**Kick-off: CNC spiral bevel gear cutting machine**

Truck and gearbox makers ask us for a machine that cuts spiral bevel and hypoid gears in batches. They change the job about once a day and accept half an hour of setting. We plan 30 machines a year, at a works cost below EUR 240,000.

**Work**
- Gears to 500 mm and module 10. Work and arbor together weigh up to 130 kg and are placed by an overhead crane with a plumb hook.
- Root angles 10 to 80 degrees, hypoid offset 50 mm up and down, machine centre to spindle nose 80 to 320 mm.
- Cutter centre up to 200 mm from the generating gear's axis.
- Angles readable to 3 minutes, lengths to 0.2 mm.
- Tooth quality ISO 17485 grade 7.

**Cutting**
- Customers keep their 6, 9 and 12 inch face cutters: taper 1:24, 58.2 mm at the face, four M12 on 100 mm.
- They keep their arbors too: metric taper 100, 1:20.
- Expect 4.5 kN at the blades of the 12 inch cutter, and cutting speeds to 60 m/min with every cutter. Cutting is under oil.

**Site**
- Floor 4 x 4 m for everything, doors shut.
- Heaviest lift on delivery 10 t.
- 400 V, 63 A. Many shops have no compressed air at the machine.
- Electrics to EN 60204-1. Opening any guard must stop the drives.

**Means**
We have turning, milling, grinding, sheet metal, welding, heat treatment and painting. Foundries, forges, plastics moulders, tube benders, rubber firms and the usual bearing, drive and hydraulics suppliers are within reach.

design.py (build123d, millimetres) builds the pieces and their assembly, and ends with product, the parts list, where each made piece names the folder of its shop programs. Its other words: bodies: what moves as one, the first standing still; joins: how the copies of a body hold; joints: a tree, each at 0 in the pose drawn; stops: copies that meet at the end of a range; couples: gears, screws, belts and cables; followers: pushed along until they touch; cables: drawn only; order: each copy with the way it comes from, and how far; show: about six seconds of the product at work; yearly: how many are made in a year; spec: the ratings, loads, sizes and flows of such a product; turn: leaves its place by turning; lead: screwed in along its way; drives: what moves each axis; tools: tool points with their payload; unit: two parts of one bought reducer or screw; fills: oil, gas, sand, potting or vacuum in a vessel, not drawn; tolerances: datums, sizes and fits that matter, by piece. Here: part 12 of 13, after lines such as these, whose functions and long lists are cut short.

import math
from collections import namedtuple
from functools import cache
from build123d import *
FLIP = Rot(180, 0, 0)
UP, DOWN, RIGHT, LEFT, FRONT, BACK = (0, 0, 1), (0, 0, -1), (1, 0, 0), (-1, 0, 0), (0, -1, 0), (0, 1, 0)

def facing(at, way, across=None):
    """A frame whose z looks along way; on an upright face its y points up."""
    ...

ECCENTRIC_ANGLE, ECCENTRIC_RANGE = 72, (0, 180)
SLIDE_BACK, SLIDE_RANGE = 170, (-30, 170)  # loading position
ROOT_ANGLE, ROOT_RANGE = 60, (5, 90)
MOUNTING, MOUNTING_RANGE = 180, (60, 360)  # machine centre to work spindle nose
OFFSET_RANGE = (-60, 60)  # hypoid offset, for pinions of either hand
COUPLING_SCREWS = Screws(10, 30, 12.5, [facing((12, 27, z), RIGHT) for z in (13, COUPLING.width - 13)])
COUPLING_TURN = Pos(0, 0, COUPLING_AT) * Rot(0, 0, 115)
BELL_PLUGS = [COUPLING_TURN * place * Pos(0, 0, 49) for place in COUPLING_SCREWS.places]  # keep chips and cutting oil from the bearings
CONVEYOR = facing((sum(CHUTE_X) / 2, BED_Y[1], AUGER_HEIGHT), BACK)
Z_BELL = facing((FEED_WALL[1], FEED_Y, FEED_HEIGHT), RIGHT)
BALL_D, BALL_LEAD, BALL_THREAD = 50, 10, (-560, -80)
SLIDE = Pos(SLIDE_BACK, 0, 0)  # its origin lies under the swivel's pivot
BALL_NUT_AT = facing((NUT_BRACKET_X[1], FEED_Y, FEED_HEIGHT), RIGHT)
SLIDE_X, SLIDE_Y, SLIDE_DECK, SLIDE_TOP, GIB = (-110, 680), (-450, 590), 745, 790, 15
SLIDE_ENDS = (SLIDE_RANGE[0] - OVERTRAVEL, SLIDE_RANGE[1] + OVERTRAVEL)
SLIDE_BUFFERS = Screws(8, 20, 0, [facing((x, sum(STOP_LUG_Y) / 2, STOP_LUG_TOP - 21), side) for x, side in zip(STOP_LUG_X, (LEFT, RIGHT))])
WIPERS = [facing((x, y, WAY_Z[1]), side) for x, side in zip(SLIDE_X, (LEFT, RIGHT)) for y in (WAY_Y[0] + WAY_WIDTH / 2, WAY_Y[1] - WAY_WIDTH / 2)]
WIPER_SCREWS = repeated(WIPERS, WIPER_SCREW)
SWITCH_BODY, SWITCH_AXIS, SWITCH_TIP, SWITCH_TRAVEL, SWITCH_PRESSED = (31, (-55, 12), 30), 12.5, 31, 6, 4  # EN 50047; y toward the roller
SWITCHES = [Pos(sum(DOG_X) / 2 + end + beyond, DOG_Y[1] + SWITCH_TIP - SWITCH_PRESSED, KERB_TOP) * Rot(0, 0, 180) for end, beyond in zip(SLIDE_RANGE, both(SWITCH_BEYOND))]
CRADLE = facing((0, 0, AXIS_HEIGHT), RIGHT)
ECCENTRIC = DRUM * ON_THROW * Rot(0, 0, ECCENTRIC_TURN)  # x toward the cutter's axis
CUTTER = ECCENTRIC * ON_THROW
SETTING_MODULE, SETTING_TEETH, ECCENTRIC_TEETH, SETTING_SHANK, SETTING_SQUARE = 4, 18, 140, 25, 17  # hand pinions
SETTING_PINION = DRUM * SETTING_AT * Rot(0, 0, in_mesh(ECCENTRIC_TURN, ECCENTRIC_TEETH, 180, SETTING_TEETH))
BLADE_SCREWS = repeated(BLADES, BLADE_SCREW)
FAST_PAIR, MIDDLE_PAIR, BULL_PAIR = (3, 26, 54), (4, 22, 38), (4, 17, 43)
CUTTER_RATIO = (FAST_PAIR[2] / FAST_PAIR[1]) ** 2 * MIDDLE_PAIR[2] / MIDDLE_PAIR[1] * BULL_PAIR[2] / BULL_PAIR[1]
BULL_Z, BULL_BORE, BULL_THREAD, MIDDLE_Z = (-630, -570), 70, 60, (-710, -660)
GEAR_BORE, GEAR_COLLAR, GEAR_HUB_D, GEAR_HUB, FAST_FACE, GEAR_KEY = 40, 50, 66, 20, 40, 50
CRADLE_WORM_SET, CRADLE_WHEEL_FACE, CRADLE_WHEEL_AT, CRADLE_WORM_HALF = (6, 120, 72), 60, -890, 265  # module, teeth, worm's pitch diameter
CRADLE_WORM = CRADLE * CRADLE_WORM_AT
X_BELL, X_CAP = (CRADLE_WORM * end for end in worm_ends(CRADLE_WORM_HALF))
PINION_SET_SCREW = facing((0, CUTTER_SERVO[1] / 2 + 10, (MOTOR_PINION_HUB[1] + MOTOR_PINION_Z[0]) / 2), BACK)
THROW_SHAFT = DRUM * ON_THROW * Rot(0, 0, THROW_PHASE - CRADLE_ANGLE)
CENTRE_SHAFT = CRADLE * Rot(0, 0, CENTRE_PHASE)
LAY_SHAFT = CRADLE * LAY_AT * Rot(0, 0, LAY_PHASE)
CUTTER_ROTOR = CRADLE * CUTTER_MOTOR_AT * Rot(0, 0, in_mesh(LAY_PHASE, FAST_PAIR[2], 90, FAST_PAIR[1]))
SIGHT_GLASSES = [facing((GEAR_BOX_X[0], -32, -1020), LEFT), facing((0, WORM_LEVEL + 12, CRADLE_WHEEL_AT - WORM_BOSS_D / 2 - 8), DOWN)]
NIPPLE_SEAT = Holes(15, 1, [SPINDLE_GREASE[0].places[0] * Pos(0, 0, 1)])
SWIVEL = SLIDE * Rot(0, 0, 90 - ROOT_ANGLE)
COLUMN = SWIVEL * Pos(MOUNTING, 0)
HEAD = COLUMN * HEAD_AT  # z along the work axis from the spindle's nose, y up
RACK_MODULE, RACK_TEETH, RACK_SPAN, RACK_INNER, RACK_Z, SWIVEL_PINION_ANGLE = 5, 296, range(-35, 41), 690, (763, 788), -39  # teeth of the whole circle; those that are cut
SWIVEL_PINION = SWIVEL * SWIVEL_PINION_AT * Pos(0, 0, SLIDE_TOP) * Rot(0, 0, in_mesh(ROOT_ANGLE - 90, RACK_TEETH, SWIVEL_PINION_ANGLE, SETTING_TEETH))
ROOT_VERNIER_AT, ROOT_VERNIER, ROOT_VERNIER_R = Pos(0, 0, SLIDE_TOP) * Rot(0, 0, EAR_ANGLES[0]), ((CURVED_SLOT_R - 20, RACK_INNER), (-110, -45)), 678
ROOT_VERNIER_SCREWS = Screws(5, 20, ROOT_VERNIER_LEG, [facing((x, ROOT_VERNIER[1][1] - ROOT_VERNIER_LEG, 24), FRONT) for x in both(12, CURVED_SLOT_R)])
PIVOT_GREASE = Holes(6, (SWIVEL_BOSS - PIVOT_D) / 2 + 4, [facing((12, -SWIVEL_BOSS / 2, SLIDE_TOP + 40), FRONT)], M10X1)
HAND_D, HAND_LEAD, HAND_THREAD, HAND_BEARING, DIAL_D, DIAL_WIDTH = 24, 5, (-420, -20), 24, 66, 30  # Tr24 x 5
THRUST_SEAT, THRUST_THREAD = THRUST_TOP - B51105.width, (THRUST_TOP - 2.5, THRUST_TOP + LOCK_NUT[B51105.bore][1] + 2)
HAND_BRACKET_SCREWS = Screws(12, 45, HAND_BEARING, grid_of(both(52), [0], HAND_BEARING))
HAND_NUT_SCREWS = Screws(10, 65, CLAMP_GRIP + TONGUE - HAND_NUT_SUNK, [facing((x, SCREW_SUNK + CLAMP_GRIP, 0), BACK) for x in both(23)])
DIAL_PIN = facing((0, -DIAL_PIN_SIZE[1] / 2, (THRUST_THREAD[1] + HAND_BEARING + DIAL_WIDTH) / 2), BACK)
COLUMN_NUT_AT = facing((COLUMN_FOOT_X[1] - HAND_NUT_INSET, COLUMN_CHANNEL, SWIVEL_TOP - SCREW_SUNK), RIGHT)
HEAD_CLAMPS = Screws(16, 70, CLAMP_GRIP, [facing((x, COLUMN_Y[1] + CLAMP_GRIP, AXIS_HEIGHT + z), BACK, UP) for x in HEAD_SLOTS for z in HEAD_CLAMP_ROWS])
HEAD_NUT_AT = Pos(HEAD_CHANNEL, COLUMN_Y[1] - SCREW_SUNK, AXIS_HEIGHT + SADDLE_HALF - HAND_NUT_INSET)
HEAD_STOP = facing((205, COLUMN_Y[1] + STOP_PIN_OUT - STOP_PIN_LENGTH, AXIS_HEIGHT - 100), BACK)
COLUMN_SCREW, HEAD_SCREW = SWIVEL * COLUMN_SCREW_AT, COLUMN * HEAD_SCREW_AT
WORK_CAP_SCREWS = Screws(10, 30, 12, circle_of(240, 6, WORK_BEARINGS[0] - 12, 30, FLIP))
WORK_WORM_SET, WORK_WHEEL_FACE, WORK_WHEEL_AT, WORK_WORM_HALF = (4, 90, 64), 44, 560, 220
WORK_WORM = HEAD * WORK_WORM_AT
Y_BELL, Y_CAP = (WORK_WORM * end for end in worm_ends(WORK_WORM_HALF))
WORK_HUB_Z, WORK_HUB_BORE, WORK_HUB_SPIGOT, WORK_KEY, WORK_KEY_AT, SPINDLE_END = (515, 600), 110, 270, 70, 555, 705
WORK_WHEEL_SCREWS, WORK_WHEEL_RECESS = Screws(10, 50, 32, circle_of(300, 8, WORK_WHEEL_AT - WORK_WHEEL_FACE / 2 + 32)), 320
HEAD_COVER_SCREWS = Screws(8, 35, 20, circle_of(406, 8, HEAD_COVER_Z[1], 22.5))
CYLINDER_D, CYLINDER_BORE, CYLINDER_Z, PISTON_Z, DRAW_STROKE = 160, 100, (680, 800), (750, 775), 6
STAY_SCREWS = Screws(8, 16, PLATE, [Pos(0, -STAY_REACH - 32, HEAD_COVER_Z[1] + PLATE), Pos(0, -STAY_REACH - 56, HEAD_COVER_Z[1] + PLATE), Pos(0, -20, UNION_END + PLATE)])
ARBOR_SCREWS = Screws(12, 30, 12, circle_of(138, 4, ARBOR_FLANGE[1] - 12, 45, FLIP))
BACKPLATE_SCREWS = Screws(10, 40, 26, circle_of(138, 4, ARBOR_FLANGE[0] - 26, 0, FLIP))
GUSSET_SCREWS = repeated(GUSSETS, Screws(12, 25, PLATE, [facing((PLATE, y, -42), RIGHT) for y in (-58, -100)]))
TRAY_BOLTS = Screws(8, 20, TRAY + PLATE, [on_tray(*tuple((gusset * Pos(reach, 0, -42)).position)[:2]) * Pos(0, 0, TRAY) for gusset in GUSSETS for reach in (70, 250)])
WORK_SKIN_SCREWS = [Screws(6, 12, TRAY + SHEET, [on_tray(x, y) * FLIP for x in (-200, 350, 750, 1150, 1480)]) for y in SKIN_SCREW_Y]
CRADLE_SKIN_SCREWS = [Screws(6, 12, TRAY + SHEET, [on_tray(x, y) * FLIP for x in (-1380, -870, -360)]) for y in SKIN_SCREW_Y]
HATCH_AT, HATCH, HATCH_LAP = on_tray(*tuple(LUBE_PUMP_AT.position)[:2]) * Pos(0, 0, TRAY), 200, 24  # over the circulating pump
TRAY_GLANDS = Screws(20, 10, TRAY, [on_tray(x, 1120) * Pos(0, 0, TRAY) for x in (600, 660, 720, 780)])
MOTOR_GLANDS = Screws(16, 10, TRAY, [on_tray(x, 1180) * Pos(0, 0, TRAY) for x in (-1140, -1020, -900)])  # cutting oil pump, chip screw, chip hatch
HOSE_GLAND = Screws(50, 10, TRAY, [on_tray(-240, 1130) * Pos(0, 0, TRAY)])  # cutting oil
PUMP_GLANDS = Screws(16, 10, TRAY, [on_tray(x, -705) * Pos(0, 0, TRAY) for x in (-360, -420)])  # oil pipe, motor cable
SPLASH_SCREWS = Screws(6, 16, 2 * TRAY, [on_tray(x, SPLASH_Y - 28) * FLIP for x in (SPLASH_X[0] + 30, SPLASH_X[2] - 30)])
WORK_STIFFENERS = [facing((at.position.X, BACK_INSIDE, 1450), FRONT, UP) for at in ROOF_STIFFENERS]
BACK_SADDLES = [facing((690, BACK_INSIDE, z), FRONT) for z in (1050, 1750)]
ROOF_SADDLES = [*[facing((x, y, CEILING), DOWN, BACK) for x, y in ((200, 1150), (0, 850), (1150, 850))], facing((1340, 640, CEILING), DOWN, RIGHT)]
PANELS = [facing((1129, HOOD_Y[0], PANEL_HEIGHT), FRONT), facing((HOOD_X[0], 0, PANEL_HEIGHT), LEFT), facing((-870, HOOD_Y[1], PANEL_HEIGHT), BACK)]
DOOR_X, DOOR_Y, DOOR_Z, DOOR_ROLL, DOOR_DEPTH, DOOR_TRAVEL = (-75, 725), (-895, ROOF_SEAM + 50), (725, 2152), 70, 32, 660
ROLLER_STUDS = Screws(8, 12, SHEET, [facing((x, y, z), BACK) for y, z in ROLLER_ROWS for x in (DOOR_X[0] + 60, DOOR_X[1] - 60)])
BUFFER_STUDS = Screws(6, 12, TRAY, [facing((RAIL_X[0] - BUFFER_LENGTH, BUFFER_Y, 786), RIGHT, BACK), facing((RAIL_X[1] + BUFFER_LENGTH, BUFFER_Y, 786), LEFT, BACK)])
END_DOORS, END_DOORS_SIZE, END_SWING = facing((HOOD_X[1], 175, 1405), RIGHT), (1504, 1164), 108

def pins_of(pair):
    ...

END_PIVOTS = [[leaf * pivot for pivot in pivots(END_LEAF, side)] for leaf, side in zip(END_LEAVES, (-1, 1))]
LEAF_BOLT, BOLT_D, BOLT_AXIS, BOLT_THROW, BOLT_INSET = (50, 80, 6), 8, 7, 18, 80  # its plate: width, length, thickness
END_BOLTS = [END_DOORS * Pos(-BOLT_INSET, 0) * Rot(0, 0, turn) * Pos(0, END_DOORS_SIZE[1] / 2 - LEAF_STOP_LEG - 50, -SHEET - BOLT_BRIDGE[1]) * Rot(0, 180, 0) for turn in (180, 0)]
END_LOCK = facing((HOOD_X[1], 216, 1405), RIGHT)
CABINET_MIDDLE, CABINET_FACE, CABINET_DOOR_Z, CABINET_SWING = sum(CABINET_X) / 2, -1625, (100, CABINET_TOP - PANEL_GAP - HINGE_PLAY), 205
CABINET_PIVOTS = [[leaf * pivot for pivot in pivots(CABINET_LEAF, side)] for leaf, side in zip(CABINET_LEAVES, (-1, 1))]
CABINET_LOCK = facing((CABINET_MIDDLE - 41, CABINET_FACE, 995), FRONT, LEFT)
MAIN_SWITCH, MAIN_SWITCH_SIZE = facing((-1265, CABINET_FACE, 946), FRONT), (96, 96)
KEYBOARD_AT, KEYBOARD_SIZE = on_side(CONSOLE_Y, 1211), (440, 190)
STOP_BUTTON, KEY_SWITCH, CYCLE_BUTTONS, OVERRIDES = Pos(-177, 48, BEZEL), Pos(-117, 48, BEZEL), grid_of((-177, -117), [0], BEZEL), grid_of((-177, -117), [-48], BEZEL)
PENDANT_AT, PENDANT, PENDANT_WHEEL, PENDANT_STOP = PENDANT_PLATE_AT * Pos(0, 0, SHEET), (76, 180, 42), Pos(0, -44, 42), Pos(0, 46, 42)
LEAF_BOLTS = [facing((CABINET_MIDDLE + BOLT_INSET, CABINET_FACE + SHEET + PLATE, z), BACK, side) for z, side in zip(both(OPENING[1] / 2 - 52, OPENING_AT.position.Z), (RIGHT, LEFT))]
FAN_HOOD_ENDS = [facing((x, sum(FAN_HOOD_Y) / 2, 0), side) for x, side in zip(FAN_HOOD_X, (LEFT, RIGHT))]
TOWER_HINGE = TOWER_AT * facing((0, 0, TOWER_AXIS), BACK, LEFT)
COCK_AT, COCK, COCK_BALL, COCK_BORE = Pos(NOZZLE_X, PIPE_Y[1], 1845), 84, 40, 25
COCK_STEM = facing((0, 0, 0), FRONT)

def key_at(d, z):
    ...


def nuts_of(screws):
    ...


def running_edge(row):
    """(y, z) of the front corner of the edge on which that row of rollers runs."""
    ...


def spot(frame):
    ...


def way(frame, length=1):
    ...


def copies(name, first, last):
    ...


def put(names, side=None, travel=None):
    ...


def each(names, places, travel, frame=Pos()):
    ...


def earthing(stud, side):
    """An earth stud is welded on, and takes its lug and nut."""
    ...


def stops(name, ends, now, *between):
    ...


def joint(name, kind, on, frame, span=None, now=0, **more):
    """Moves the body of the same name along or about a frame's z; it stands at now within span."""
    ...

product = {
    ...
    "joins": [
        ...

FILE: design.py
        *[[copy, "Hydraulic pipe-1", "crimp"] for copy in copies("Tube fitting 12", 1, 2)], *[[copy, "Hydraulic pipe-2", "crimp"] for copy in copies("Tube fitting 12", 3, 4)],
        *[[copy, "Work hood back-1", "weld"] for copy in ("Conduit bracket-1", *copies("Cable saddle", 1, 6))],
        *[[*pair, "weld"] for pair in zip(copies("Cable saddle", 7, 10), ("Left wall-1", "Cradle hood front-1", "Cradle hood back-1", "Cradle hood back-1"))],
        *[[*pair, "weld"] for pair in zip(copies("Lifting angle", 3, 6), ("Cradle hood front-1", "Cradle hood back-1", "Work hood front-1", "Work hood back-1"))], ["Vent plate-1", "Left wall-1", "weld"],
        *[[*pair, "weld"] for pair in zip(copies("Lifting angle", 3, 6), ("Left wall-1", "Left wall-1", "End wall-1", "End wall-1"))],
        *[[pad, f"Lifting angle-{k}", "weld"] for pad, k in zip(copies("Eye pad", 1, 8), (1, 1, 2, 2, 3, 4, 5, 6))],
        ["Partition seal-1", "Partition-1", "glue"],  # it is pushed onto the sheet's edge and grips it
        *[[*pair, "glue"] for pair in zip(copies("Panel seal", 1, 3), ("Panel frame-1", "Panel frame-3", "Panel frame-2"))],
        ["Narrow panel seal-1", "Narrow panel frame-1", "glue"], ["Leaf seal-1", "Leaf stop-1", "glue"], ["Leaf seal-2", "Leaf stop-2", "glue"],
        ["Hinge seal-1", "Stiffener-3", "glue"], ["Hinge seal-2", "Stiffener-4", "glue"], *[[copy, "Front end door-1", "weld"] for copy in copies("Bolt bridge", 1, 2)],
    ],
    "joints": [
        joint("slide", "slide", "frame", SLIDE * BALL_NUT_AT, SLIDE_ENDS, SLIDE_BACK),
        joint("ball screw", "hinge", "frame", Z_BELL),
        joint("front limit", "slide", "frame", SWITCHES[0] * facing((0, SWITCH_TIP, SWITCH_AXIS), FRONT), (0, SWITCH_TRAVEL)),
        joint("back limit", "slide", "frame", SWITCHES[1] * facing((0, SWITCH_TIP, SWITCH_AXIS), FRONT), (0, SWITCH_TRAVEL)),
        joint("cradle", "hinge", "frame", CRADLE, (-180, 180)),  # it has no stop, and turns on all round
        joint("cradle worm", "hinge", "frame", CRADLE_WORM),
        joint("eccentric", "hinge", "cradle", ECCENTRIC, ECCENTRIC_RANGE, ECCENTRIC_ANGLE, holds_by=["Clamp shoe-1", "Eccentric-1"]),
        joint("eccentric pinion", "hinge", "cradle", SETTING_PINION),
        joint("cutter", "hinge", "eccentric", CUTTER),
        joint("throw shaft", "hinge", "eccentric", THROW_SHAFT),
        joint("centre shaft", "hinge", "frame", CENTRE_SHAFT),
        joint("lay shaft", "hinge", "frame", LAY_SHAFT),
        joint("cutter rotor", "hinge", "frame", CUTTER_ROTOR),
        joint("swivel", "hinge", "slide", SLIDE * Pos(0, 0, SLIDE_TOP) * FLIP, ROOT_RANGE, ROOT_ANGLE, holds_by=["T-nut-1", "Sliding base-1"]),
        joint("swivel pinion", "hinge", "swivel", SWIVEL_PINION),
        joint("column", "slide", "swivel", COLUMN * COLUMN_NUT_AT, MOUNTING_RANGE, MOUNTING, holds_by=["T-nut-3", "Swivel-1"]),
        joint("column screw", "hinge", "swivel", COLUMN_SCREW, [(MOUNTING - end) * 360 / HAND_LEAD for end in MOUNTING_RANGE[::-1]]),
        joint("column thrust cage", "hinge", "swivel", COLUMN_SCREW * Pos(0, 0, THRUST_SEAT)),
        joint("workhead", "slide", "column", COLUMN * HEAD_NUT_AT, OFFSET_RANGE, holds_by=["T-nut-7", "Column-1"]),
        joint("workhead screw", "hinge", "column", HEAD_SCREW, [-end * 360 / HAND_LEAD for end in OFFSET_RANGE[::-1]]),
        joint("workhead thrust cage", "hinge", "column", HEAD_SCREW * Pos(0, 0, THRUST_SEAT)),
        joint("work", "hinge", "workhead", HEAD),
        joint("work worm", "hinge", "workhead", WORK_WORM),
        joint("drawbar", "slide", "work", HEAD, (-DRAW_STROKE, 0)),
        joint("door", "slide", "frame", facing((0, *running_edge(0)), RIGHT), (0, DOOR_TRAVEL), holds_by="hand"),  # the guard lock holds it shut while the drives run
        *[joint(f"door roller {k + 1}", "hinge", "door", at) for k, at in enumerate(ROLLER_STUDS.places)],  # they roll as the door moves

        joint("rear end door", "hinge", "frame", END_PIVOTS[1][1], (0, END_SWING), holds_by="hand", after={"end lock": 90}),
        joint("front end door", "hinge", "frame", END_PIVOTS[0][0], (0, END_SWING), holds_by="hand", after={"end lock": 90, "rear end door": END_SWING, "lower end bolt": BOLT_THROW, "upper end bolt": BOLT_THROW}),
        joint("end lock", "hinge", "rear end door", END_LOCK, (0, 90), holds_by=["End lock grip-1", "End lock housing-1"]),
        joint("left cabinet door", "hinge", "frame", CABINET_PIVOTS[0][0], (0, CABINET_SWING), holds_by="hand", after={"cabinet lock": 90}),
        joint("right cabinet door", "hinge", "frame", CABINET_PIVOTS[1][1], (0, CABINET_SWING), holds_by="hand", after={"cabinet lock": 90, "left cabinet door": 90, "lower bolt": BOLT_THROW, "upper bolt": BOLT_THROW}),
        *[joint(name, "slide", door, at * facing((0, 0, BOLT_AXIS), FRONT), (0, BOLT_THROW), holds_by=[f"Leaf bolt-{k + 1}", f"Leaf bolt case-{k + 1}"])
          for k, (name, door, at) in enumerate(zip(("lower bolt", "upper bolt", "lower end bolt", "upper end bolt"), ["right cabinet door"] * 2 + ["front end door"] * 2, LEAF_BOLTS + END_BOLTS))],
        joint("cabinet lock", "hinge", "left cabinet door", CABINET_LOCK, (0, 90), holds_by=["Cabinet lock grip-1", "Cabinet lock housing-1"]),
        joint("main switch", "hinge", "left cabinet door", MAIN_SWITCH, (-90, 0), holds_by=["Main switch handle-1", "Main switch-1"]),
        joint("stop button", "slide", "frame", KEYBOARD_AT * STOP_BUTTON, (-5, 0), holds_by=["Stop button head-1", "Stop button body-1"]),
        joint("pendant wheel", "hinge", "frame", PENDANT_AT * PENDANT_WHEEL, holds_by=["Pendant wheel-1", "Pendant-1"]),
        joint("signal tower", "hinge", "frame", TOWER_HINGE, (0, 90), holds_by=["Signal tower-1", "Tower foot-1"]),
        joint("chip screw", "hinge", "frame", CONVEYOR),
        joint("oil cock", "hinge", "frame", COCK_AT * COCK_STEM, (0, 90), holds_by=["Oil cock lever-1", "Oil cock body-1"]),
    ],
    "stops": [
        *stops("slide", SLIDE_ENDS[:1], SLIDE_BACK, "Sliding base-1", "Slide buffer-2"),  # with work and cutter mounted, the control ends the feed at the tooth's depth
        *stops("slide", SLIDE_ENDS[1:], SLIDE_BACK, "Sliding base-1", "Slide buffer-1"),
        *stops("eccentric", ECCENTRIC_RANGE, ECCENTRIC_ANGLE, "Eccentric-1", "Stop pin-1"),
        *stops("swivel", ROOT_RANGE, ROOT_ANGLE, "Swivel-1", "Stop pin-2"),
        *stops("column", MOUNTING_RANGE, MOUNTING, "Column-1", "Stop pin-3"),
        *stops("workhead", OFFSET_RANGE, 0, "Workhead-1", "Stop pin-4"),
        *stops("drawbar", [0], 0, "Collet cap-1", "Collet-1"),  # it draws the collet 0.2 further, until that grips the work
        *stops("drawbar", [-DRAW_STROKE], 0, "Clamp piston-1", "Clamp cylinder-1"),
        *stops("door", [0], 0, "Door rib-1", "Door buffer-1"),
        *stops("door", [DOOR_TRAVEL], 0, "Door rib-2", "Door buffer-2"),
        *stops("rear end door", [END_SWING], 0, "Rear end door-1", "End wall-1"),
        *stops("front end door", [END_SWING], 0, "Front end door-1", "End wall-1"),
    ],
    "couples": [
        {"follows": "ball screw", "drive": "slide", "ratio": -360 / BALL_LEAD, "between": ["Ball screw-1", "Ball nut-1"], "unit": True},
        {"follows": "cradle worm", "drive": "cradle", "ratio": -CRADLE_WORM_SET[1], "between": ["Cradle worm-1", "Cradle worm wheel-1"]},
        {"follows": "eccentric pinion", "drive": "eccentric", "ratio": -ECCENTRIC_TEETH / SETTING_TEETH, "between": ["Eccentric pinion-1", "Eccentric-1"]},
        # the next two pairs are epicyclic: they also roll on each other as the eccentric and the cradle turn
        {"follows": "throw shaft", "drive": "cutter", "ratio": -BULL_PAIR[2] / BULL_PAIR[1], "between": ["Throw shaft-1", "Bull gear-1"]},
        {"follows": "centre shaft", "drive": "throw shaft", "ratio": -MIDDLE_PAIR[2] / MIDDLE_PAIR[1], "between": ["Centre shaft-1", "Middle gear-1"]},
        {"follows": "lay shaft", "drive": "centre shaft", "ratio": -FAST_PAIR[2] / FAST_PAIR[1], "between": ["Lay shaft-1", "Fast gear-1"]},
        {"follows": "cutter rotor", "drive": "lay shaft", "ratio": -FAST_PAIR[2] / FAST_PAIR[1], "between": ["Motor pinion-1", "Fast gear-2"]},
        {"follows": "swivel pinion", "drive": "swivel", "ratio": -RACK_TEETH / SETTING_TEETH, "between": ["Swivel pinion-1", "Curved rack-1"]},
        {"follows": "column", "drive": "column screw", "ratio": -HAND_LEAD / 360, "between": ["Setting nut-1", "Setting screw-1"]},
        {"follows": "workhead", "drive": "workhead screw", "ratio": -HAND_LEAD / 360, "between": ["Setting nut-2", "Setting screw-2"]},
        {"follows": "work worm", "drive": "work", "ratio": WORK_WORM_SET[1], "between": ["Work worm-1", "Work worm wheel-1"]},
    ],
    "followers": [
        {"joint": "front limit", "between": ["Switch plunger-1", "Switch dog-1"], "toward": -1},
        {"joint": "back limit", "between": ["Switch plunger-2", "Switch dog-1"], "toward": -1},
    ],
    "drives": [
        {"joint": "slide", "by": ["Axis servo case-1", "Axis servo shaft-1"], "rated": 15000, "peak": 45000, "speed": 80},  # 28 N m on a lead of 10, x 0.9
        {"joint": "cradle", "by": ["Axis servo case-2", "Axis servo shaft-2"], "rated": 2000, "peak": 6000, "speed": 30},  # 28 N m x 120 x 0.6
        {"joint": "cutter", "by": ["Cutter servo case-1", "Cutter servo shaft-1"], "rated": 800, "peak": 2400, "speed": round(3000 * 6 / CUTTER_RATIO)},  # 47.75 N m x 18.8 x 0.9
        {"joint": "work", "by": ["Axis servo case-3", "Axis servo shaft-3"], "rated": 1500, "peak": 4500, "speed": 180},  # 28 N m x 90 x 0.6
        {"joint": "drawbar", "by": ["Clamp cylinder-1", "Clamp piston-1"], "rated": 20000, "peak": 23000, "speed": 20},  # 35 bar on 66 cm2
        {"joint": "chip screw", "by": ["Conveyor tube-1", "Chip screw-1"], "rated": 140, "peak": 280, "speed": 90},  # 0.37 kW at 15 rpm x 0.6
    ],
    "order": [
        put(["Bed-1"]),
        put(copies("Levelling foot", 1, 6), DOWN, 95),
        put(["Oil gauge-1"], FRONT, 25),
        put(copies("Drain plug", 1, 2), RIGHT, 18),
        put(["Drain plug-3"], FRONT, 18),
        put(["Oil room gasket-1"], FRONT, 10),
        put(["Oil room cover-1"], FRONT, 10),
        put(copies("Cover screw", 1, 6), FRONT, 23),
        {"group": "oil pump", "steps": [
            put(["Circulating pump-1"]),
            put(["Tube fitting 8-1"], UP, 15),
        ]},
        put(["@oil pump"], UP, 560),
        put(copies("Pump screw", 1, 4), UP, 28),
        put(["Return O-ring-1"], UP, 10),
        *each(copies("Slide buffer", 1, 2), SLIDE_BUFFERS.places, 25),
        {"group": "feed unit", "steps": [
            put(["Motor bell-1"]),
            put(["Spigot O-ring-1"], way(Z_BELL, -1), 60),
            put(["Bearing 760208 outer ring-1", "Bearing 760208 inner ring-1"], way(Z_BELL, -1), 40),
            put(["Drive end seal-1"], way(Z_BELL, -1), 15),
            put(["Ball screw-1", "Ball nut-1"], LEFT, 125),
            put(["Bearing 760208 outer ring-2", "Bearing 760208 inner ring-2"], way(Z_BELL), 185),
            put(["Lock nut M40-1"], way(Z_BELL), 165),
            {"group": "Z coupling", "steps": [
                put(["Coupling-1"]),
                put(copies("Cap screw M10x30", 1, 2), way(Z_BELL * COUPLING_TURN * COUPLING_SCREWS.places[0]), 33),
            ]},
            put(["@Z coupling"], way(Z_BELL), 145),
            put(["Blanking screw-1"], way(Z_BELL * BELL_PLUGS[0]), 55),
        ]},
        put(["@feed unit"], RIGHT, 960),
        put(copies("Cap screw M12x45", 1, 4), RIGHT, 520),
        put(["Axis servo case-1", "Axis servo shaft-1"], RIGHT, 330),
        put(copies("Cap screw M12x35", 1, 4), RIGHT, 38),
        put(["Blanking screw-2"], way(Z_BELL * BELL_PLUGS[1]), 55),
        {"put": ["Nut bracket-1"], "path": [[-315, 0, 0], [0, 0, 250]]},
        put(copies("Cap screw M10x40", 1, 8), RIGHT, 43),
        put(["Port O-ring-1"], UP, 10),
        put(["Well gasket-1"], UP, 70),
        {"group": "well lid", "steps": [
            put(["Well lid-1"]),
            put(["Gland M16-1"], UP, 14),
            put(["Gland nut M16-1"], DOWN, 14),
        ]},
        put(["@well lid"], UP, 70),
        put(copies("Guard screw", 1, 12), UP, 19),
        put(["Well cover-1"], UP, 70),
        put(copies("Sheet screw M6", 1, 6), UP, 15),
        put(["End cover gasket-1"], RIGHT, 10),
        put(["Bed end cover-1"], RIGHT, 10),
        put(copies("Cover screw", 7, 10), RIGHT, 23),
        put(["Cleanout gasket-1"], RIGHT, 10),
        put(["Cleanout cover-1"], RIGHT, 10),
        put(copies("Cover screw", 11, 16), RIGHT, 23),
        *[step for k in (1, 2) for step in (
            {"group": f"limit switch {k}", "steps": [put([f"Limit switch-{k}", f"Switch plunger-{k}"]), put([f"Switch gland-{k}"], BACK, 12)]},
            put([f"@limit switch {k}"], UP, 70))],
        put(copies("Switch screw", 1, 4), UP, 43),
        put(["Skirt-1"], FRONT, 100),
        put(copies("Sheet screw M6", 7, 9), UP, 15),
        put(["Front gusset-1"], FRONT, 30),
        put(copies("Rear gusset", 1, 2), BACK, 30),
        put(copies("End gusset", 1, 2), RIGHT, 30),
        *each(copies("Gusset screw", 1, 10), GUSSET_SCREWS.places, 28),
        {"group": "work tray", "steps": [
            put(["Work tray-1"]),
            put(["Rear work tray-1"], BACK, 20),
            put(copies("Clinch nut", 1, 4), way(HATCH_AT, -1), 5),
        ]},
        put(["@work tray"], UP, 100),
        put(["Gland M50-4"], way(HOSE_GLAND.places[0]), 14),
        put(["Gland nut M50-4"], way(HOSE_GLAND.places[0], -1), 14),
        put(["Hatch gasket-1"], way(HATCH_AT), 10),
        put(["Pump hatch-1"], way(HATCH_AT), 10),
        put(copies("Sheet screw M6", 10, 13), way(HATCH_AT), 13),
        {"group": "cradle tray", "steps": [
            put(["Cradle tray-1"]),
            put(copies("Gland M16", 2, 3), way(PUMP_GLANDS.places[0]), 14),
            put(copies("Gland nut M16", 2, 3), way(PUMP_GLANDS.places[0], -1), 14),
            put(copies("Gland M16", 11, 13), way(MOTOR_GLANDS.places[0]), 14),
            put(copies("Gland nut M16", 11, 13), way(MOTOR_GLANDS.places[0], -1), 14),
        ]},
        put(["@cradle tray"], UP, 100),
        put(copies("Sheet screw M6", 14, 23), UP, 15),
        put(copies("Earth lug", 10, 11), UP, 25),
        put(copies("Sheet screw M5", 75, 76), UP, 25),
        *each(copies("Tray bolt", 1, 10), TRAY_BOLTS.places, 23),
        *each(copies("Nut M8", 1, 10), nuts_of(TRAY_BOLTS), 13),
        put(["Cradle housing-1"], UP, 100),
        put(copies("Housing screw", 1, 8), UP, 93),
        put(copies("Housing dowel", 1, 2), UP, 85),
        put(copies("Housing eye bolt", 1, 2), UP, 40),
        put(copies("Tube fitting 6", 5, 6), UP, 12),
        {"group": "manifold", "steps": [
            put(["Oil manifold-1"]),
            put(["Oil pressure switch-1"], LEFT, 15),
            put(["Tube fitting 8-2"], RIGHT, 15),
            put(copies("Tube fitting 6", 1, 4), UP, 12),
        ]},
        put(["@manifold"], FRONT, 80),
        put(copies("Block screw", 1, 2), FRONT, 43),
        put(["Bearing 318-800 cup-1"], RIGHT, 90),
        put(["Bearing 318-750 cup-1"], LEFT, 90),
        {"group": "drum", "steps": [
            put(["Cradle drum-1"]),
            put(["Bearing 318-800 cone-1"], LEFT, 450),
        ]},
        put(["@drum"], RIGHT, 500),
        put(copies("Flange dowel", 1, 2), RIGHT, 25),
        {"group": "front ring", "steps": [
            put(["Front bearing ring-1"]),
            put(["Front O-ring-1"], LEFT, 10),
        ]},
        put(["@front ring"], RIGHT, 40),
        put(copies("Cap screw M12x45", 5, 16), RIGHT, 58),
        put(["Cradle seal-1"], RIGHT, 25),
        put(["Cradle cover-1"], RIGHT, 70),
        put(copies("Guard screw", 20, 23), RIGHT, 19),
        put(["Bearing 318-750 cone-1"], LEFT, 115),
        put(["Preload ring-1"], LEFT, 40),
        put(copies("Flange dowel", 3, 4), LEFT, 25),
        put(["Stop pin-1"], RIGHT, 35),
        {"group": "eccentric unit", "steps": [
            put(["Eccentric-1"]),
            put(["Eccentric O-ring-1"], LEFT, 310),
            put(["Grease nipple-1"], RIGHT, 40),
            put(["Bearing 30220 cup-1"], RIGHT, 45),
            put(["Bearing 30218 cup-1"], LEFT, 40),
            put(["Bearing 30220 cone-1"], RIGHT, 45),
            put(["Cutter spindle cap-1"], RIGHT, 15),
            put(copies("Cap screw M10x30", 3, 8), RIGHT, 33),
            put(["Grease nipple-2"], way(CUTTER * NIPPLE_SEAT.places[0]), 10),
            put(["Cutter spindle seal-1"], RIGHT, 20),
            put(["Cutter spindle-1"], RIGHT, 520),
            put(["Bearing 30218 cone-1"], LEFT, 150),
            put(["Lock nut M90-1"], LEFT, 115),
            put(["Key 20 x 50-1"], way(CUTTER * key_at(BULL_BORE, 0)), 12),
            put(["Bull gear-1"], LEFT, 85),
            put(["Lock nut M60-1"], LEFT, 25),
            {"group": "throw shaft unit", "steps": [
                put(["Throw shaft-1"]),
                put(["Bearing NJ205 outer ring-1", "Bearing NJ205 inner ring-1"], RIGHT, 20),
            ]},
            put(["@throw shaft unit"], LEFT, 130),
            put(["Key 12 x 50-1"], way(THROW_SHAFT * key_at(GEAR_BORE, 0)), 10),
            put(["Middle gear-1"], LEFT, 95),
        ]},
        put(["@eccentric unit"], RIGHT, 540),
        {"group": "setting pinion", "steps": [
            put(["Eccentric pinion-1"]),
            put(["Pinion O-ring-1"], LEFT, 50),
        ]},
        put(["@setting pinion"], RIGHT, 95),
        put(["Circlip 25-1"], LEFT, 12),
        put(copies("Clamp shoe", 1, 4), RIGHT, 50),
        put(copies("Shoe screw", 1, 4), RIGHT, 83),
        put(["Eccentric vernier-1"], RIGHT, 40),
        put(copies("Block screw", 3, 4), RIGHT, 48),
        {"group": "hub unit", "steps": [
            put(["Wheel hub-1"]),
            put(["Bearing 6208 outer ring-1", "Bearing 6208 inner ring-1"], RIGHT, 30),
            put(["Bearing 6208 outer ring-2", "Bearing 6208 inner ring-2"], RIGHT, 30),
            put(["Centre shaft-1"], RIGHT, 320),
            put(["Lance seal-1"], LEFT, 12),
            put(["Spray nozzle-1"], RIGHT, 12),
            put(["Centre sleeve-1"], LEFT, 290),
        ]},
        put(["@hub unit"], LEFT, 100),
        put(copies("Hub screw", 1, 12), LEFT, 63),
        put(["Cradle worm wheel-1"], LEFT, 180),
        put(copies("Cradle wheel screw", 1, 12), LEFT, 68),
        put(copies("Flange dowel", 5, 6), LEFT, 25),
        {"group": "drive case", "steps": [
            put(["Drive case-1"]),
            put(["Eye bolt M16-1"], UP, 30),
            put(["Case O-ring-1"], RIGHT, 10),
            put(copies("Drain plug", 4, 5), DOWN, 18),
            *each(copies("Sight glass", 1, 2), SIGHT_GLASSES, 14, CRADLE),
            put(["Filler breather-1", "Tube fitting 6-7"], UP, 16),
            put(copies("Lid dowel", 1, 2), LEFT, 20),
        ]},
        put(["@drive case"], LEFT, 340),
        put(copies("Case screw", 1, 12), LEFT, 400),
        put(["Bearing 6208 outer ring-3", "Bearing 6208 inner ring-3"], LEFT, 155),
        put(["Bearing 6208 outer ring-4", "Bearing 6208 inner ring-4"], LEFT, 155),
        put(["Key 12 x 50-2"], way(CENTRE_SHAFT * key_at(GEAR_BORE, 0)), 10),
        put(["Fast gear-1"], LEFT, 135),
        put(["Lock nut M40-2"], LEFT, 75),
        put(["Lay shaft-1"], LEFT, 155),
        put(["Key 12 x 50-3"], way(LAY_SHAFT * key_at(GEAR_BORE, 0)), 10),
        put(["Fast gear-2"], LEFT, 85),
        put(["Gear lid gasket-1"], LEFT, 30),
        {"group": "lid unit", "steps": [
            put(["Gear lid-1"]),
            put(["Bearing 6208 outer ring-5", "Bearing 6208 inner ring-5"], RIGHT, 25),
        ]},
        put(["@lid unit"], LEFT, 35),
        put(copies("Cap screw M10x50", 1, 8), LEFT, 53),
        put(["Oil lance-1"], LEFT, 115),
        put(["Servo O-ring-1"], LEFT, 10),
        {"group": "cutter motor", "steps": [
            put(["Cutter servo case-1", "Cutter servo shaft-1"]),
            put(["Motor pinion-1"], RIGHT, 95),
            put(["Pinion set screw-1"], way(CUTTER_ROTOR * PINION_SET_SCREW), 15),
        ]},
        put(["@cutter motor"], LEFT, 120),
        put(copies("Cap screw M12x35", 5, 8), LEFT, 38),
        {"put": ["Cradle worm-1"], "path": [way(CRADLE_WORM, 175), way(CRADLE_WORM, 2 * CRADLE_WORM_HALF - 175)], "lead": math.pi * CRADLE_WORM_SET[0], "at": spot(CRADLE_WORM)},
        put(["Mesh spacer-1"], way(X_BELL), 350),
        {"group": "X bell", "steps": [
            put(["Motor bell-2"]),
            put(["Spigot O-ring-2"], way(X_BELL, -1), 60),
            put(["Bearing 760208 outer ring-3", "Bearing 760208 inner ring-3"], way(X_BELL, -1), 40),
            put(["Drive end seal-2"], way(X_BELL, -1), 15),
        ]},
        put(["@X bell"], way(X_BELL), 400),
        put(copies("Cap screw M12x45", 17, 20), BACK, 180),
        put(["Bearing 760208 outer ring-4", "Bearing 760208 inner ring-4"], way(X_BELL), 185),
        put(["Lock nut M40-3"], way(X_BELL), 165),
        {"group": "X coupling", "steps": [
            put(["Coupling-2"]),
            put(copies("Cap screw M10x30", 9, 10), way(X_BELL * COUPLING_TURN * COUPLING_SCREWS.places[0]), 33),
        ]},
        put(["@X coupling"], way(X_BELL), 145),
        {"group": "X worm cap", "steps": [
            put(["Worm cap-1"]),
            put(["Spigot O-ring-3"], way(X_CAP, -1), 45),
            put(["Bearing NU208 outer ring-1", "Bearing NU208 inner ring-1"], way(X_CAP, -1), 25),
        ]},
        put(["@X worm cap"], way(X_CAP), 55),
        put(copies("Cap screw M12x35", 9, 12), FRONT, 38),
        put(["Axis servo case-2", "Axis servo shaft-2"], way(X_BELL), 85),
        put(copies("Cap screw M12x35", 13, 16), BACK, 38),
        put(copies("Blanking screw", 3, 4), way(X_BELL * BELL_PLUGS[0]), 55),
        put(copies("Drive key", 1, 2), RIGHT, 40),
        put(copies("Cap screw M6x16", 1, 2), RIGHT, 45),
        {"group": "face cutter", "steps": [
            put(["Cutter body-1"]),
            put(copies("Blade parallel", 1, 16), RIGHT, 70),
            put(copies("Outer blade", 1, 8), RIGHT, 60),
            put(copies("Inner blade", 1, 8), RIGHT, 60),
            *each(copies("Cap screw M10x40", 9, 24), BLADE_SCREWS.places, 43, CUTTER),
        ]},
        put(["@face cutter"], RIGHT, 35),
        put(copies("Cutter screw", 1, 4), RIGHT, 53),
        {"group": "sliding base", "steps": [
            put(["Sliding base-1"]),
            *each(copies("Wiper", 1, 4), WIPERS, 60, SLIDE),
            *each(copies("Cap screw M6x16", 3, 10), WIPER_SCREWS.places, 19, SLIDE),
            put(["Apron-1"], LEFT, 20),
            put(copies("Sheet screw M6", 24, 26), LEFT, 15),
            {"group": "metering block", "steps": [
                put(["Metering block-1"]),
                put(copies("Port O-ring", 2, 4), BACK, 10),
                put(["Tube fitting 6-8"], LEFT, 12),
            ]},
            put(["@metering block"], FRONT, 40),
            put(copies("Block screw", 7, 8), FRONT, 43),
            put(["Switch dog-1"], RIGHT, 60),
            put(copies("Block screw", 5, 6), RIGHT, 55),
        ]},
        put(["@sliding base"], UP, 60),
        put(copies("Nut bracket screw", 1, 4), UP, 73),
        put(["Gib-1"], RIGHT, 910),
        put(copies("Gib screw", 1, 4), FRONT, 55),
        put(copies("Gib nut", 1, 4), FRONT, 15),
        put(["Front keeper-1"], RIGHT, 910),
        put(["Rear keeper-1"], RIGHT, 910),
        put(copies("Keeper screw", 1, 10), UP, 73),
        put(["Way guard-1"], RIGHT, 60),
        put(copies("Guard screw", 13, 17), RIGHT, 19),
        put(["Pivot-1"], UP, 80),
        put(["Stop pin-2"], UP, 35),
        put(["Curved rack-1"], UP, 35),
        put(copies("Cap screw M10x30", 11, 16), UP, 33),
        {"group": "swivel unit", "steps": [
            put(["Swivel-1"]),
            put(["Grease nipple-3"], way(SWIVEL * PIVOT_GREASE.places[0]), 10),
            put(["Swivel pinion-1"], DOWN, 85),
            put(["Circlip 25-2"], UP, 50),
        ]},
        {**put(["T-nut-1"], UP, 40), "turn": {"at": spot(SLIDE), "axis": UP, "angle": -44}},
        {**put(["T-nut-2"], UP, 40), "turn": {"at": spot(SLIDE), "axis": UP, "angle": 64}},
        put(["@swivel unit"], UP, 110),
        put(copies("Clamp screw", 1, 2), UP, 73),
        put(["Stop pin-3"], UP, 35),
        put(["Root vernier-1"], UP, 50),
        put(copies("Button screw M5x20", 1, 2), way(SWIVEL * ROOT_VERNIER_AT * ROOT_VERNIER_SCREWS.places[0]), 23),
        put(copies("T-nut", 3, 6), way(HEAD), 660),
        {"group": "column unit", "steps": [
            put(["Column-1"]),
            put(["Grease nipple-4"], UP, 10),
            put(["Setting nut-1"], DOWN, 20),
            put(copies("Setting nut screw", 1, 2), UP, 73),
        ]},
        put(["@column unit"], UP, 80),
        put(copies("Clamp screw", 3, 6), UP, 73),
        put(["Setting screw-1"], way(COLUMN_SCREW), 425),
        put(["Screw bracket-1"], way(COLUMN_SCREW), 85),
        put(copies("Cap screw M12x45", 21, 22), way(COLUMN_SCREW * HAND_BRACKET_SCREWS.places[0]), 48),
        put(["Bearing 51105 housing washer-1", "Bearing 51105 balls-1", "Bearing 51105 shaft washer-1"], way(COLUMN_SCREW), 70),
        put(["Lock nut M25-1"], way(COLUMN_SCREW), 60),
        put(["Dial-1"], way(COLUMN_SCREW), 60),
        put(["Dial pin-1"], way(COLUMN_SCREW * DIAL_PIN), 62),
        put(["Stop pin-4"], way(COLUMN * HEAD_STOP), 35),
        put(copies("T-nut", 7, 10), UP, 560),
        {"group": "workhead unit", "steps": [
            put(["Workhead-1"]),
            put(["Grease nipple-5"], way(COLUMN * HEAD_STOP), 10),
            put(["Drain plug-6"], DOWN, 18),
            put(["Filler breather-2"], UP, 16),
            put(["Work cap O-ring-1"], way(HEAD, -1), 10),
            put(["Setting nut-2"], way(COLUMN * HEAD_STOP, -1), 20),
            put(copies("Setting nut screw", 3, 4), way(COLUMN * HEAD_NUT_AT * HAND_NUT_SCREWS.places[0]), 73),
            put(["Bearing 32028 cup-1"], way(HEAD, -1), 55),
            put(["Bearing 32024 cup-1"], way(HEAD), 220),
            put(["Bearing 32028 cone-1"], way(HEAD, -1), 55),
            put(["Work spindle cap-1"], way(HEAD, -1), 15),
            put(copies("Cap screw M10x30", 17, 22), way(HEAD * WORK_CAP_SCREWS.places[0]), 33),
            put(["Work nose seal-1"], way(HEAD, -1), 20),
            put(["Work spindle-1"], way(HEAD, -1), 690),
            put(["Bearing 32024 cone-1"], way(HEAD), 270),
            put(["Lock nut M120-1"], way(HEAD), 230),
            {"put": ["Key 28 x 70-1"], "path": [way(HEAD * key_at(WORK_HUB_BORE, 0), 15), way(HEAD, 190)]},
            {"group": "work wheel", "steps": [
                put(["Work wheel hub-1"]),
                put(["Work worm wheel-1"], way(HEAD), 70),
                put(copies("Cap screw M10x50", 9, 16), way(HEAD * WORK_WHEEL_SCREWS.places[0]), 53),
            ]},
            put(["@work wheel"], way(HEAD), 200),
            put(["Lock nut M105-1"], way(HEAD), 110),
            {"group": "workhead cover", "steps": [
                put(["Workhead cover-1"]),
                put(["Cover O-ring-1"], way(HEAD, -1), 15),
                put(["Sight glass-3"], way(HEAD), 14),
            ]},
            put(["@workhead cover"], way(HEAD), 70),
            put(copies("Workhead cover screw", 1, 8), way(HEAD * HEAD_COVER_SCREWS.places[0]), 38),
            put(["Work tail seal-1"], way(HEAD), 45),
            {"put": ["Work worm-1"], "path": [way(WORK_WORM, 175), way(WORK_WORM, 2 * WORK_WORM_HALF - 175)], "lead": math.pi * WORK_WORM_SET[0], "at": spot(WORK_WORM)},
            put(["Mesh spacer-2"], way(Y_BELL), 350),
            {"group": "Y bell", "steps": [
                put(["Motor bell-3"]),
                put(["Spigot O-ring-4"], way(Y_BELL, -1), 60),
                put(["Bearing 760208 outer ring-5", "Bearing 760208 inner ring-5"], way(Y_BELL, -1), 40),
                put(["Drive end seal-3"], way(Y_BELL, -1), 15),
            ]},
            put(["@Y bell"], way(Y_BELL), 400),
            put(copies("Cap screw M12x45", 23, 26), UP, 180),
            put(["Bearing 760208 outer ring-6", "Bearing 760208 inner ring-6"], way(Y_BELL), 185),
            put(["Lock nut M40-4"], way(Y_BELL), 165),
            {"group": "Y coupling", "steps": [
                put(["Coupling-3"]),
                put(copies("Cap screw M10x30", 23, 24), way(Y_BELL * COUPLING_TURN * COUPLING_SCREWS.places[0]), 33),
            ]},
            put(["@Y coupling"], way(Y_BELL), 145),
            {"group": "Y worm cap", "steps": [
                put(["Worm cap-2"]),
                put(["Spigot O-ring-5"], way(Y_CAP, -1), 45),
                put(["Bearing NU208 outer ring-2", "Bearing NU208 inner ring-2"], way(Y_CAP, -1), 25),
            ]},
            put(["@Y worm cap"], way(Y_CAP), 55),
            put(copies("Cap screw M12x35", 17, 20), DOWN, 38),
            put(["Axis servo case-3", "Axis servo shaft-3"], way(Y_BELL), 85),
            put(copies("Cap screw M12x35", 21, 24), UP, 38),
            put(copies("Blanking screw", 5, 6), way(Y_BELL * BELL_PLUGS[0]), 55),
            put(["Clamp cylinder-1", "Clamp piston-1", "Rotary union-1"], way(HEAD), 35),
            put(["Union stay-1"], way(HEAD), 30),
            put(copies("Stay screw", 1, 3), way(HEAD * STAY_SCREWS.places[0]), 19),
            put(copies("Hose end 6", 1, 2), UP, 16),
            put(["Conduit bracket-2"], way(HEAD), 20),
            put(copies("Stay screw", 6, 7), way(HEAD), 19),
            put(["Gland M50-2"], UP, 14),
            put(["Gland nut M50-2"], DOWN, 14),
            put(["Arbor-1"], way(HEAD, -1), 160),
            put(copies("Arbor screw", 1, 4), way(HEAD * ARBOR_SCREWS.places[0]), 33),
            {"group": "backplate", "steps": [
                put(["Backplate-1"]),
                put(["Flange dowel-7"], way(HEAD, -1), 40),
            ]},
            put(["@backplate"], way(HEAD, -1), 80),
            put(copies("Cap screw M10x40", 25, 28), way(HEAD * BACKPLATE_SCREWS.places[0]), 43),
            put(["Collet-1"], way(HEAD, -1), 40),
            put(["Drawbar-1"], way(HEAD, -1), 850),
            put(["Collet cap-1"], way(HEAD, -1), 30),
        ]},
        put(["@workhead unit"], way(COLUMN * HEAD_STOP), 300),
        put(copies("Clamp screw", 7, 10), way(COLUMN * HEAD_CLAMPS.places[0]), 73),
        put(["Setting screw-2"], way(HEAD_SCREW), 425),
        put(["Screw bracket-2"], way(HEAD_SCREW), 85),
        put(copies("Cap screw M12x45", 27, 28), UP, 48),
        put(["Bearing 51105 housing washer-2", "Bearing 51105 balls-2", "Bearing 51105 shaft washer-2"], way(HEAD_SCREW), 70),
        put(["Lock nut M25-2"], way(HEAD_SCREW), 60),
        put(["Dial-2"], way(HEAD_SCREW), 60),
        put(["Dial pin-2"], way(HEAD_SCREW * DIAL_PIN), 62),
        put(["Splash guard-1"], UP, 30),
        put(copies("Guard screw", 18, 19), way(SPLASH_SCREWS.places[0]), 19),
        put(copies("Nut M6", 1, 2), way(nuts_of(SPLASH_SCREWS)[0]), 12),
        # the hood is fitted out from below before it is lowered; on the machine, door, track and lamp are changed through its openings
        {"group": "hood", "steps": [
            {"group": "work hood", "steps": [
                put(["Work hood front-1"]),
                {"put": [*copies("Jamb", 1, 2)], "path": [[0, 1, -1], [0, 0, -5], [1700, 0, 0]]},
                put(copies("Clinch nut", 5, 9), way(nuts_of(WORK_SKIN_SCREWS[0])[0]), 5),
                put(["Panel frame-1"], BACK, 30),
                put(["Door rail-1"], UP, 30),
                put(copies("Buffer angle", 1, 2), BACK, 30),
                put(["Interlock pad-1"], BACK, 40),
                put(["Work hood back-1"], BACK, 50),
                put(copies("Clinch nut", 10, 14), way(nuts_of(WORK_SKIN_SCREWS[1])[0]), 5),
                put(copies("Roof stiffener", 1, 2), DOWN, 30),
                *each(copies("Stiffener", 1, 2), WORK_STIFFENERS, 30),
                *each(copies("Cable saddle", 1, 6), BACK_SADDLES + ROOF_SADDLES, 60),
                put(["Conduit bracket-1"], DOWN, 40),
                {"group": "end wall unit", "steps": [
                    put(["End wall-1"]),
                    put(copies("Clinch nut", 15, 17), UP, 5),
                    put(copies("Stiffener", 3, 4), LEFT, 30),
                    put(copies("Leaf stop", 1, 2), LEFT, 30),
                    put(copies("Hinge lug", 1, 2), LEFT, 30),
                    put(copies("Hinge lug", 3, 4), LEFT, 30),
                    put(copies("Pipe lug", 1, 2), LEFT, 60),
                    put(["Flush pipe-1"], LEFT, 60),
                    put(copies("Lifting angle", 5, 6), LEFT, 30),
                    *earthing(5, LEFT),
                    *earthing(6, LEFT),
                ]},
                put(["@end wall unit"], RIGHT, 100),
                put(copies("Eye pad", 7, 8), DOWN, 80),
                put(["Partition-1"], LEFT, 20),
            ]},
            put(["@work hood"]),
            {"group": "cradle hood", "steps": [
                put(["Cradle hood front-1"]),
                put(copies("Clinch nut", 18, 20), way(nuts_of(CRADLE_SKIN_SCREWS[0])[0]), 5),
                put(["Narrow panel frame-1"], BACK, 30),
                put(["Cradle hood back-1"], BACK, 50),
                put(copies("Clinch nut", 21, 23), way(nuts_of(CRADLE_SKIN_SCREWS[1])[0]), 5),
                put(["Panel frame-2"], FRONT, 30),
                put(["Stiffener-5"], DOWN, 30),
                put(copies("Cable saddle", 8, 10), DOWN, 60),
                {"group": "left wall unit", "steps": [
                    put(["Left wall-1"]),
                    put(copies("Clinch nut", 24, 26), UP, 5),
                    put(["Panel frame-3"], RIGHT, 30),
                    put(["Vent plate-1"], LEFT, 20),
                    put(["Cable saddle-7"], RIGHT, 60),
                    put(["Earth stud-4"], RIGHT, 25),
                    put(copies("Lifting angle", 3, 4), RIGHT, 30),
                ]},
                put(["@left wall unit"], LEFT, 100),
                put(copies("Eye pad", 5, 6), DOWN, 80),
                put(["Seam rib-1"], RIGHT, 20),
            ]},
            put(["@cradle hood"], LEFT, 50),
            put(["Partition seal-1"], DOWN, 1200),
            *each(copies("Panel seal", 1, 3), PANELS, 10),
            put(["Narrow panel seal-1"], FRONT, 10),
            put(copies("Sheet screw M6", 27, 32), RIGHT, 15),
            put(copies("Nut M6", 3, 8), LEFT, 11),
            put(copies("Gland M25", 1, 5), RIGHT, 14),
            put(copies("Gland nut M25", 1, 5), LEFT, 60),
            put(copies("Gland M16", 4, 7), RIGHT, 14),
            put(copies("Gland nut M16", 4, 7), LEFT, 60),
            put(["Gland M75-1"], LEFT, 14),
            put(["Gland nut M75-1"], RIGHT, 60),
            {"put": copies("Gland M16", 8, 10), "path": [[120, 0, 0], [0, 0, -1600]]},
            put(copies("Gland nut M16", 8, 10), LEFT, 60),
            put(["Gland M50-1"], RIGHT, 14),
            put(["Gland nut M50-1"], LEFT, 14),
            put(["Earth lug-4"], RIGHT, 25),
            put(["Nut M5-38"], RIGHT, 25),
            put(["Lubricator-1"], RIGHT, 60),
            put(copies("Sheet screw M6", 33, 34), LEFT, 15),
            put(copies("Nut M6", 9, 10), RIGHT, 60),
            *each(copies("Door buffer", 1, 2), BUFFER_STUDS.places, 15),
            *each(copies("Nut M6", 15, 16), nuts_of(BUFFER_STUDS), 11),
            {"group": "loading door", "steps": [
                put(["Loading door-1"]),
                put(["Door rib-1"], LEFT, 20),
                put(["Door rib-2"], RIGHT, 20),
                *earthing(9, BACK),
                put(copies("Clinch stud", 1, 10), FRONT, 25),
                put(["Window pane-1"], BACK, 40),
                put(["Window frame-1"], BACK, 40),
                put(copies("Nut M5", 1, 10), BACK, 10),
                put(["Door handle-1"], FRONT, 20),
                put(copies("Stay screw", 4, 5), BACK, 19),
                put(["Interlock tongue-1"], LEFT, 20),
                put(copies("Sheet screw M5", 1, 2), LEFT, 15),
                put(copies("Nut M5", 11, 12), RIGHT, 11),
                put(copies("Door shoe", 1, 4), BACK, 20),
                put(copies("Sheet screw M5", 3, 10), FRONT, 15),
                put(["Roller stud-1", "Door roller-1"], BACK, 20),
                put(["Roller stud-2", "Door roller-2"], BACK, 20),
                put(["Roller stud-3", "Door roller-3"], BACK, 20),
                put(["Roller stud-4", "Door roller-4"], BACK, 20),
                put(copies("Nut M8", 11, 14), FRONT, 13),
            ]},
            {"put": ["@loading door"], "path": [[0, 0, 3.8], [0, 100, 0], [0, 0, -100], [0, 130, 0], [0, 0, -1600]]},
            {"put": ["Door track-1"], "path": [[0, 0, -8], [0, 25, 0], [0, 0, -1600]]},
            put(copies("Sheet screw M6", 35, 38), UP, 15),
            put(copies("Nut M6", 11, 14), DOWN, 10),
            put(copies("Door keeper", 1, 2), DOWN, 30),
            put(copies("Sheet screw M5", 11, 14), UP, 15),
            put(copies("Nut M5", 13, 16), DOWN, 10),
            {"put": ["Door interlock-1"], "path": [[-40, 0, 0], [0, 150, 0]]},
            put(copies("Cap screw M5x50", 1, 4), BACK, 150),
            put(["Machine lamp-1"], DOWN, 30),
            put(copies("Sheet screw M5", 15, 18), UP, 15),
            put(copies("Nut M5", 17, 20), DOWN, 10),
            put(copies("Door sensor", 1, 2), LEFT, 30),
            put(copies("Button screw M5x20", 3, 6), RIGHT, 23),
            put(copies("Nut M5", 21, 24), LEFT, 12),
            {"group": "cutting oil line", "steps": [
                put(["Cutting oil pipe-1"]),
                put(copies("Tube fitting 28", 1, 2), DOWN, 40),
                put(["Riser valve-1"], DOWN, 20),
                put(["Flush tee-1"], DOWN, 20),
                put(["Hose end 16-1"], RIGHT, 20),
                put(["Hose end 32-2"], DOWN, 20),
                put(["Oil cock body-1", "Oil cock lever-1"], DOWN, 20),
                put(["Oil nozzle-1"], DOWN, 20),
            ]},
            put(copies("Pipe clamp half", 1, 3), RIGHT, 30),
            put(["@cutting oil line"], RIGHT, 40),
            {"put": copies("Pipe clamp half", 4, 6), "path": [[100, 0, 0], [0, 0, -1500]]},
            put(copies("Block screw", 9, 14), RIGHT, 65),
            put(copies("Nut M6", 23, 28), LEFT, 60),
            put(["Drain plug-8"], FRONT, 18),
            put(["Hose end 16-2"], BACK, 18),

            put(copies("Leaf seal", 1, 2), RIGHT, 30),
            put(copies("Hinge seal", 1, 2), RIGHT, 30),
            {"group": "rear leaf pair", "steps": [
                {"group": "front leaf", "steps": [
                    put(["Front end door-1"]),
                    put(copies("Hinge bush", 1, 2), LEFT, 25),
                    put(["End door strip-1"], LEFT, 25),
                    put(copies("Bolt bridge", 1, 2), LEFT, 25),
                    put(["Magnet bridge-2"], LEFT, 25),
                    *earthing(7, LEFT),
                    put(["Door magnet-2"], LEFT, 25),
                    put(copies("Button screw M5x20", 9, 10), LEFT, 23),
                ]},
                put(["@front leaf"]),
                {"group": "rear leaf", "steps": [
                    put(["Rear end door-1"]),
                    put(copies("Hinge bush", 3, 4), LEFT, 25),
                    put(["Magnet bridge-1"], LEFT, 25),
                    *earthing(8, LEFT),
                    put(["Door magnet-1"], LEFT, 25),
                    put(copies("Button screw M5x20", 7, 8), LEFT, 23),
                    put(["End lock housing-1"], way(END_LOCK), 25),
                    put(["Lock nut M22-1"], way(END_LOCK, -1), 25),
                    put(["End lock grip-1"], way(END_LOCK), 35),
                    put(["Lock cam-1"], way(END_LOCK, -1), 10),
                    put(["Sheet screw M5-23"], LEFT, 15),
                ]},
                put(["@rear leaf"], BACK, 40),
            ]},
            put(["@rear leaf pair"], RIGHT, 60),
            put(copies("Hinge collar", 1, 2), RIGHT, 40),
            *each(copies("Hinge pin", 1, 2), pins_of(END_PIVOTS[0]), 36),
            put(copies("Hinge collar", 3, 4), RIGHT, 40),
            *each(copies("Hinge pin", 3, 4), pins_of(END_PIVOTS[1]), 36),
            *[put([f"Leaf bolt case-{k}", f"Leaf bolt-{k}"], LEFT, 30) for k in (3, 4)],
            put(copies("Sheet screw M5", 19, 22), LEFT, 15),
        ]},
        put(copies("Gland M20", 1, 4), way(TRAY_GLANDS.places[0]), 14),
        put(copies("Gland nut M20", 1, 4), way(nuts_of(TRAY_GLANDS)[0]), 60),
        put(["Gland M20-5"], RIGHT, 15),
        put(["@hood"], UP, 1400),
        put(copies("Blanking screw", 7, 10), UP, 23),
        put(copies("Sheet screw M6", 39, 43), way(WORK_SKIN_SCREWS[0].places[0]), 15),
        put(copies("Sheet screw M6", 44, 48), way(WORK_SKIN_SCREWS[1].places[0]), 15),
        put(copies("Sheet screw M6", 49, 51), way(CRADLE_SKIN_SCREWS[0].places[0]), 15),
        put(copies("Sheet screw M6", 52, 54), way(CRADLE_SKIN_SCREWS[1].places[0]), 15),
        put(copies("Sheet screw M6", 55, 57), DOWN, 15),
        put(copies("Sheet screw M6", 58, 60), DOWN, 15),
        {"group": "service panel 1", "steps": [
            put(["Service panel-1"]),
            put(copies("Recessed pull", 1, 2), FRONT, 30),
            put(copies("Nut M4", 1, 4), BACK, 9),
        ]},
        put(["@service panel 1"], way(PANELS[0]), 30),
        put(copies("Sheet screw M6", 61, 64), FRONT, 15),
        {"group": "service panel 2", "steps": [
            put(["Service panel-2"]),
            put(copies("Recessed pull", 3, 4), LEFT, 30),
            put(copies("Nut M4", 5, 8), RIGHT, 9),
        ]},
        put(["@service panel 2"], way(PANELS[1]), 30),
        put(copies("Sheet screw M6", 65, 68), LEFT, 15),
        {"group": "service panel 3", "steps": [
            put(["Service panel-3"]),
            put(copies("Recessed pull", 5, 6), BACK, 30),
            put(copies("Nut M4", 9, 12), FRONT, 9),
        ]},
        put(["@service panel 3"], way(PANELS[2]), 30),
        put(copies("Sheet screw M6", 69, 72), BACK, 15),
        put(["Narrow panel-1"], FRONT, 20),
        put(copies("Sheet screw M6", 73, 76), FRONT, 15),
        {"group": "cabinet", "steps": [
            put(["Cabinet shell-1"]),
            put(["Pendant plate-1"], RIGHT, 20),
            put(["Cabinet floor-1"], DOWN, 130),
            put(copies("Plate rail", 1, 2), FRONT, 600),
            put(copies("Cable saddle", 11, 12), RIGHT, 60),
            {"group": "cabinet roof", "steps": [
                put(["Cabinet roof-1"]),
                put(copies("Lifting angle", 1, 2), DOWN, 40),
                put(copies("Eye pad", 1, 4), DOWN, 80),
            ]},
            put(["@cabinet roof"], UP, 50),
            put(copies("Hinge angle", 1, 2), FRONT, 20),
            put(copies("Hinge strap", 1, 2), UP, 20),
            put(copies("Seal post", 1, 2), FRONT, 30),
            put(copies("Seal rail", 1, 2), FRONT, 30),
            *earthing(1, RIGHT),
            put(copies("Eye bolt M16", 2, 5), UP, 30),
            put(copies("Cabinet fan", 1, 2), UP, 20),
            put(copies("Sheet screw M5", 24, 31), DOWN, 60),
            put(copies("Nut M5", 25, 32), UP, 9),
            {"group": "fan hood", "steps": [
                put(["Fan hood-1"]),
                *each(copies("Fan hood end", 1, 2), FAN_HOOD_ENDS, 20),
            ]},
            put(["@fan hood"], UP, 80),
            put(copies("Sheet screw M6", 77, 80), UP, 15),
            put(copies("Nut M6", 17, 20), DOWN, 60),
            put(["Braking resistor-1"], UP, 20),
            put(copies("Sheet screw M6", 81, 82), UP, 15),
            put(copies("Nut M6", 21, 22), DOWN, 60),
            put(["Tower foot-1", "Signal tower-1"], UP, 20),
            put(copies("Sheet screw M5", 32, 33), UP, 15),
            put(copies("Nut M5", 33, 34), DOWN, 60),
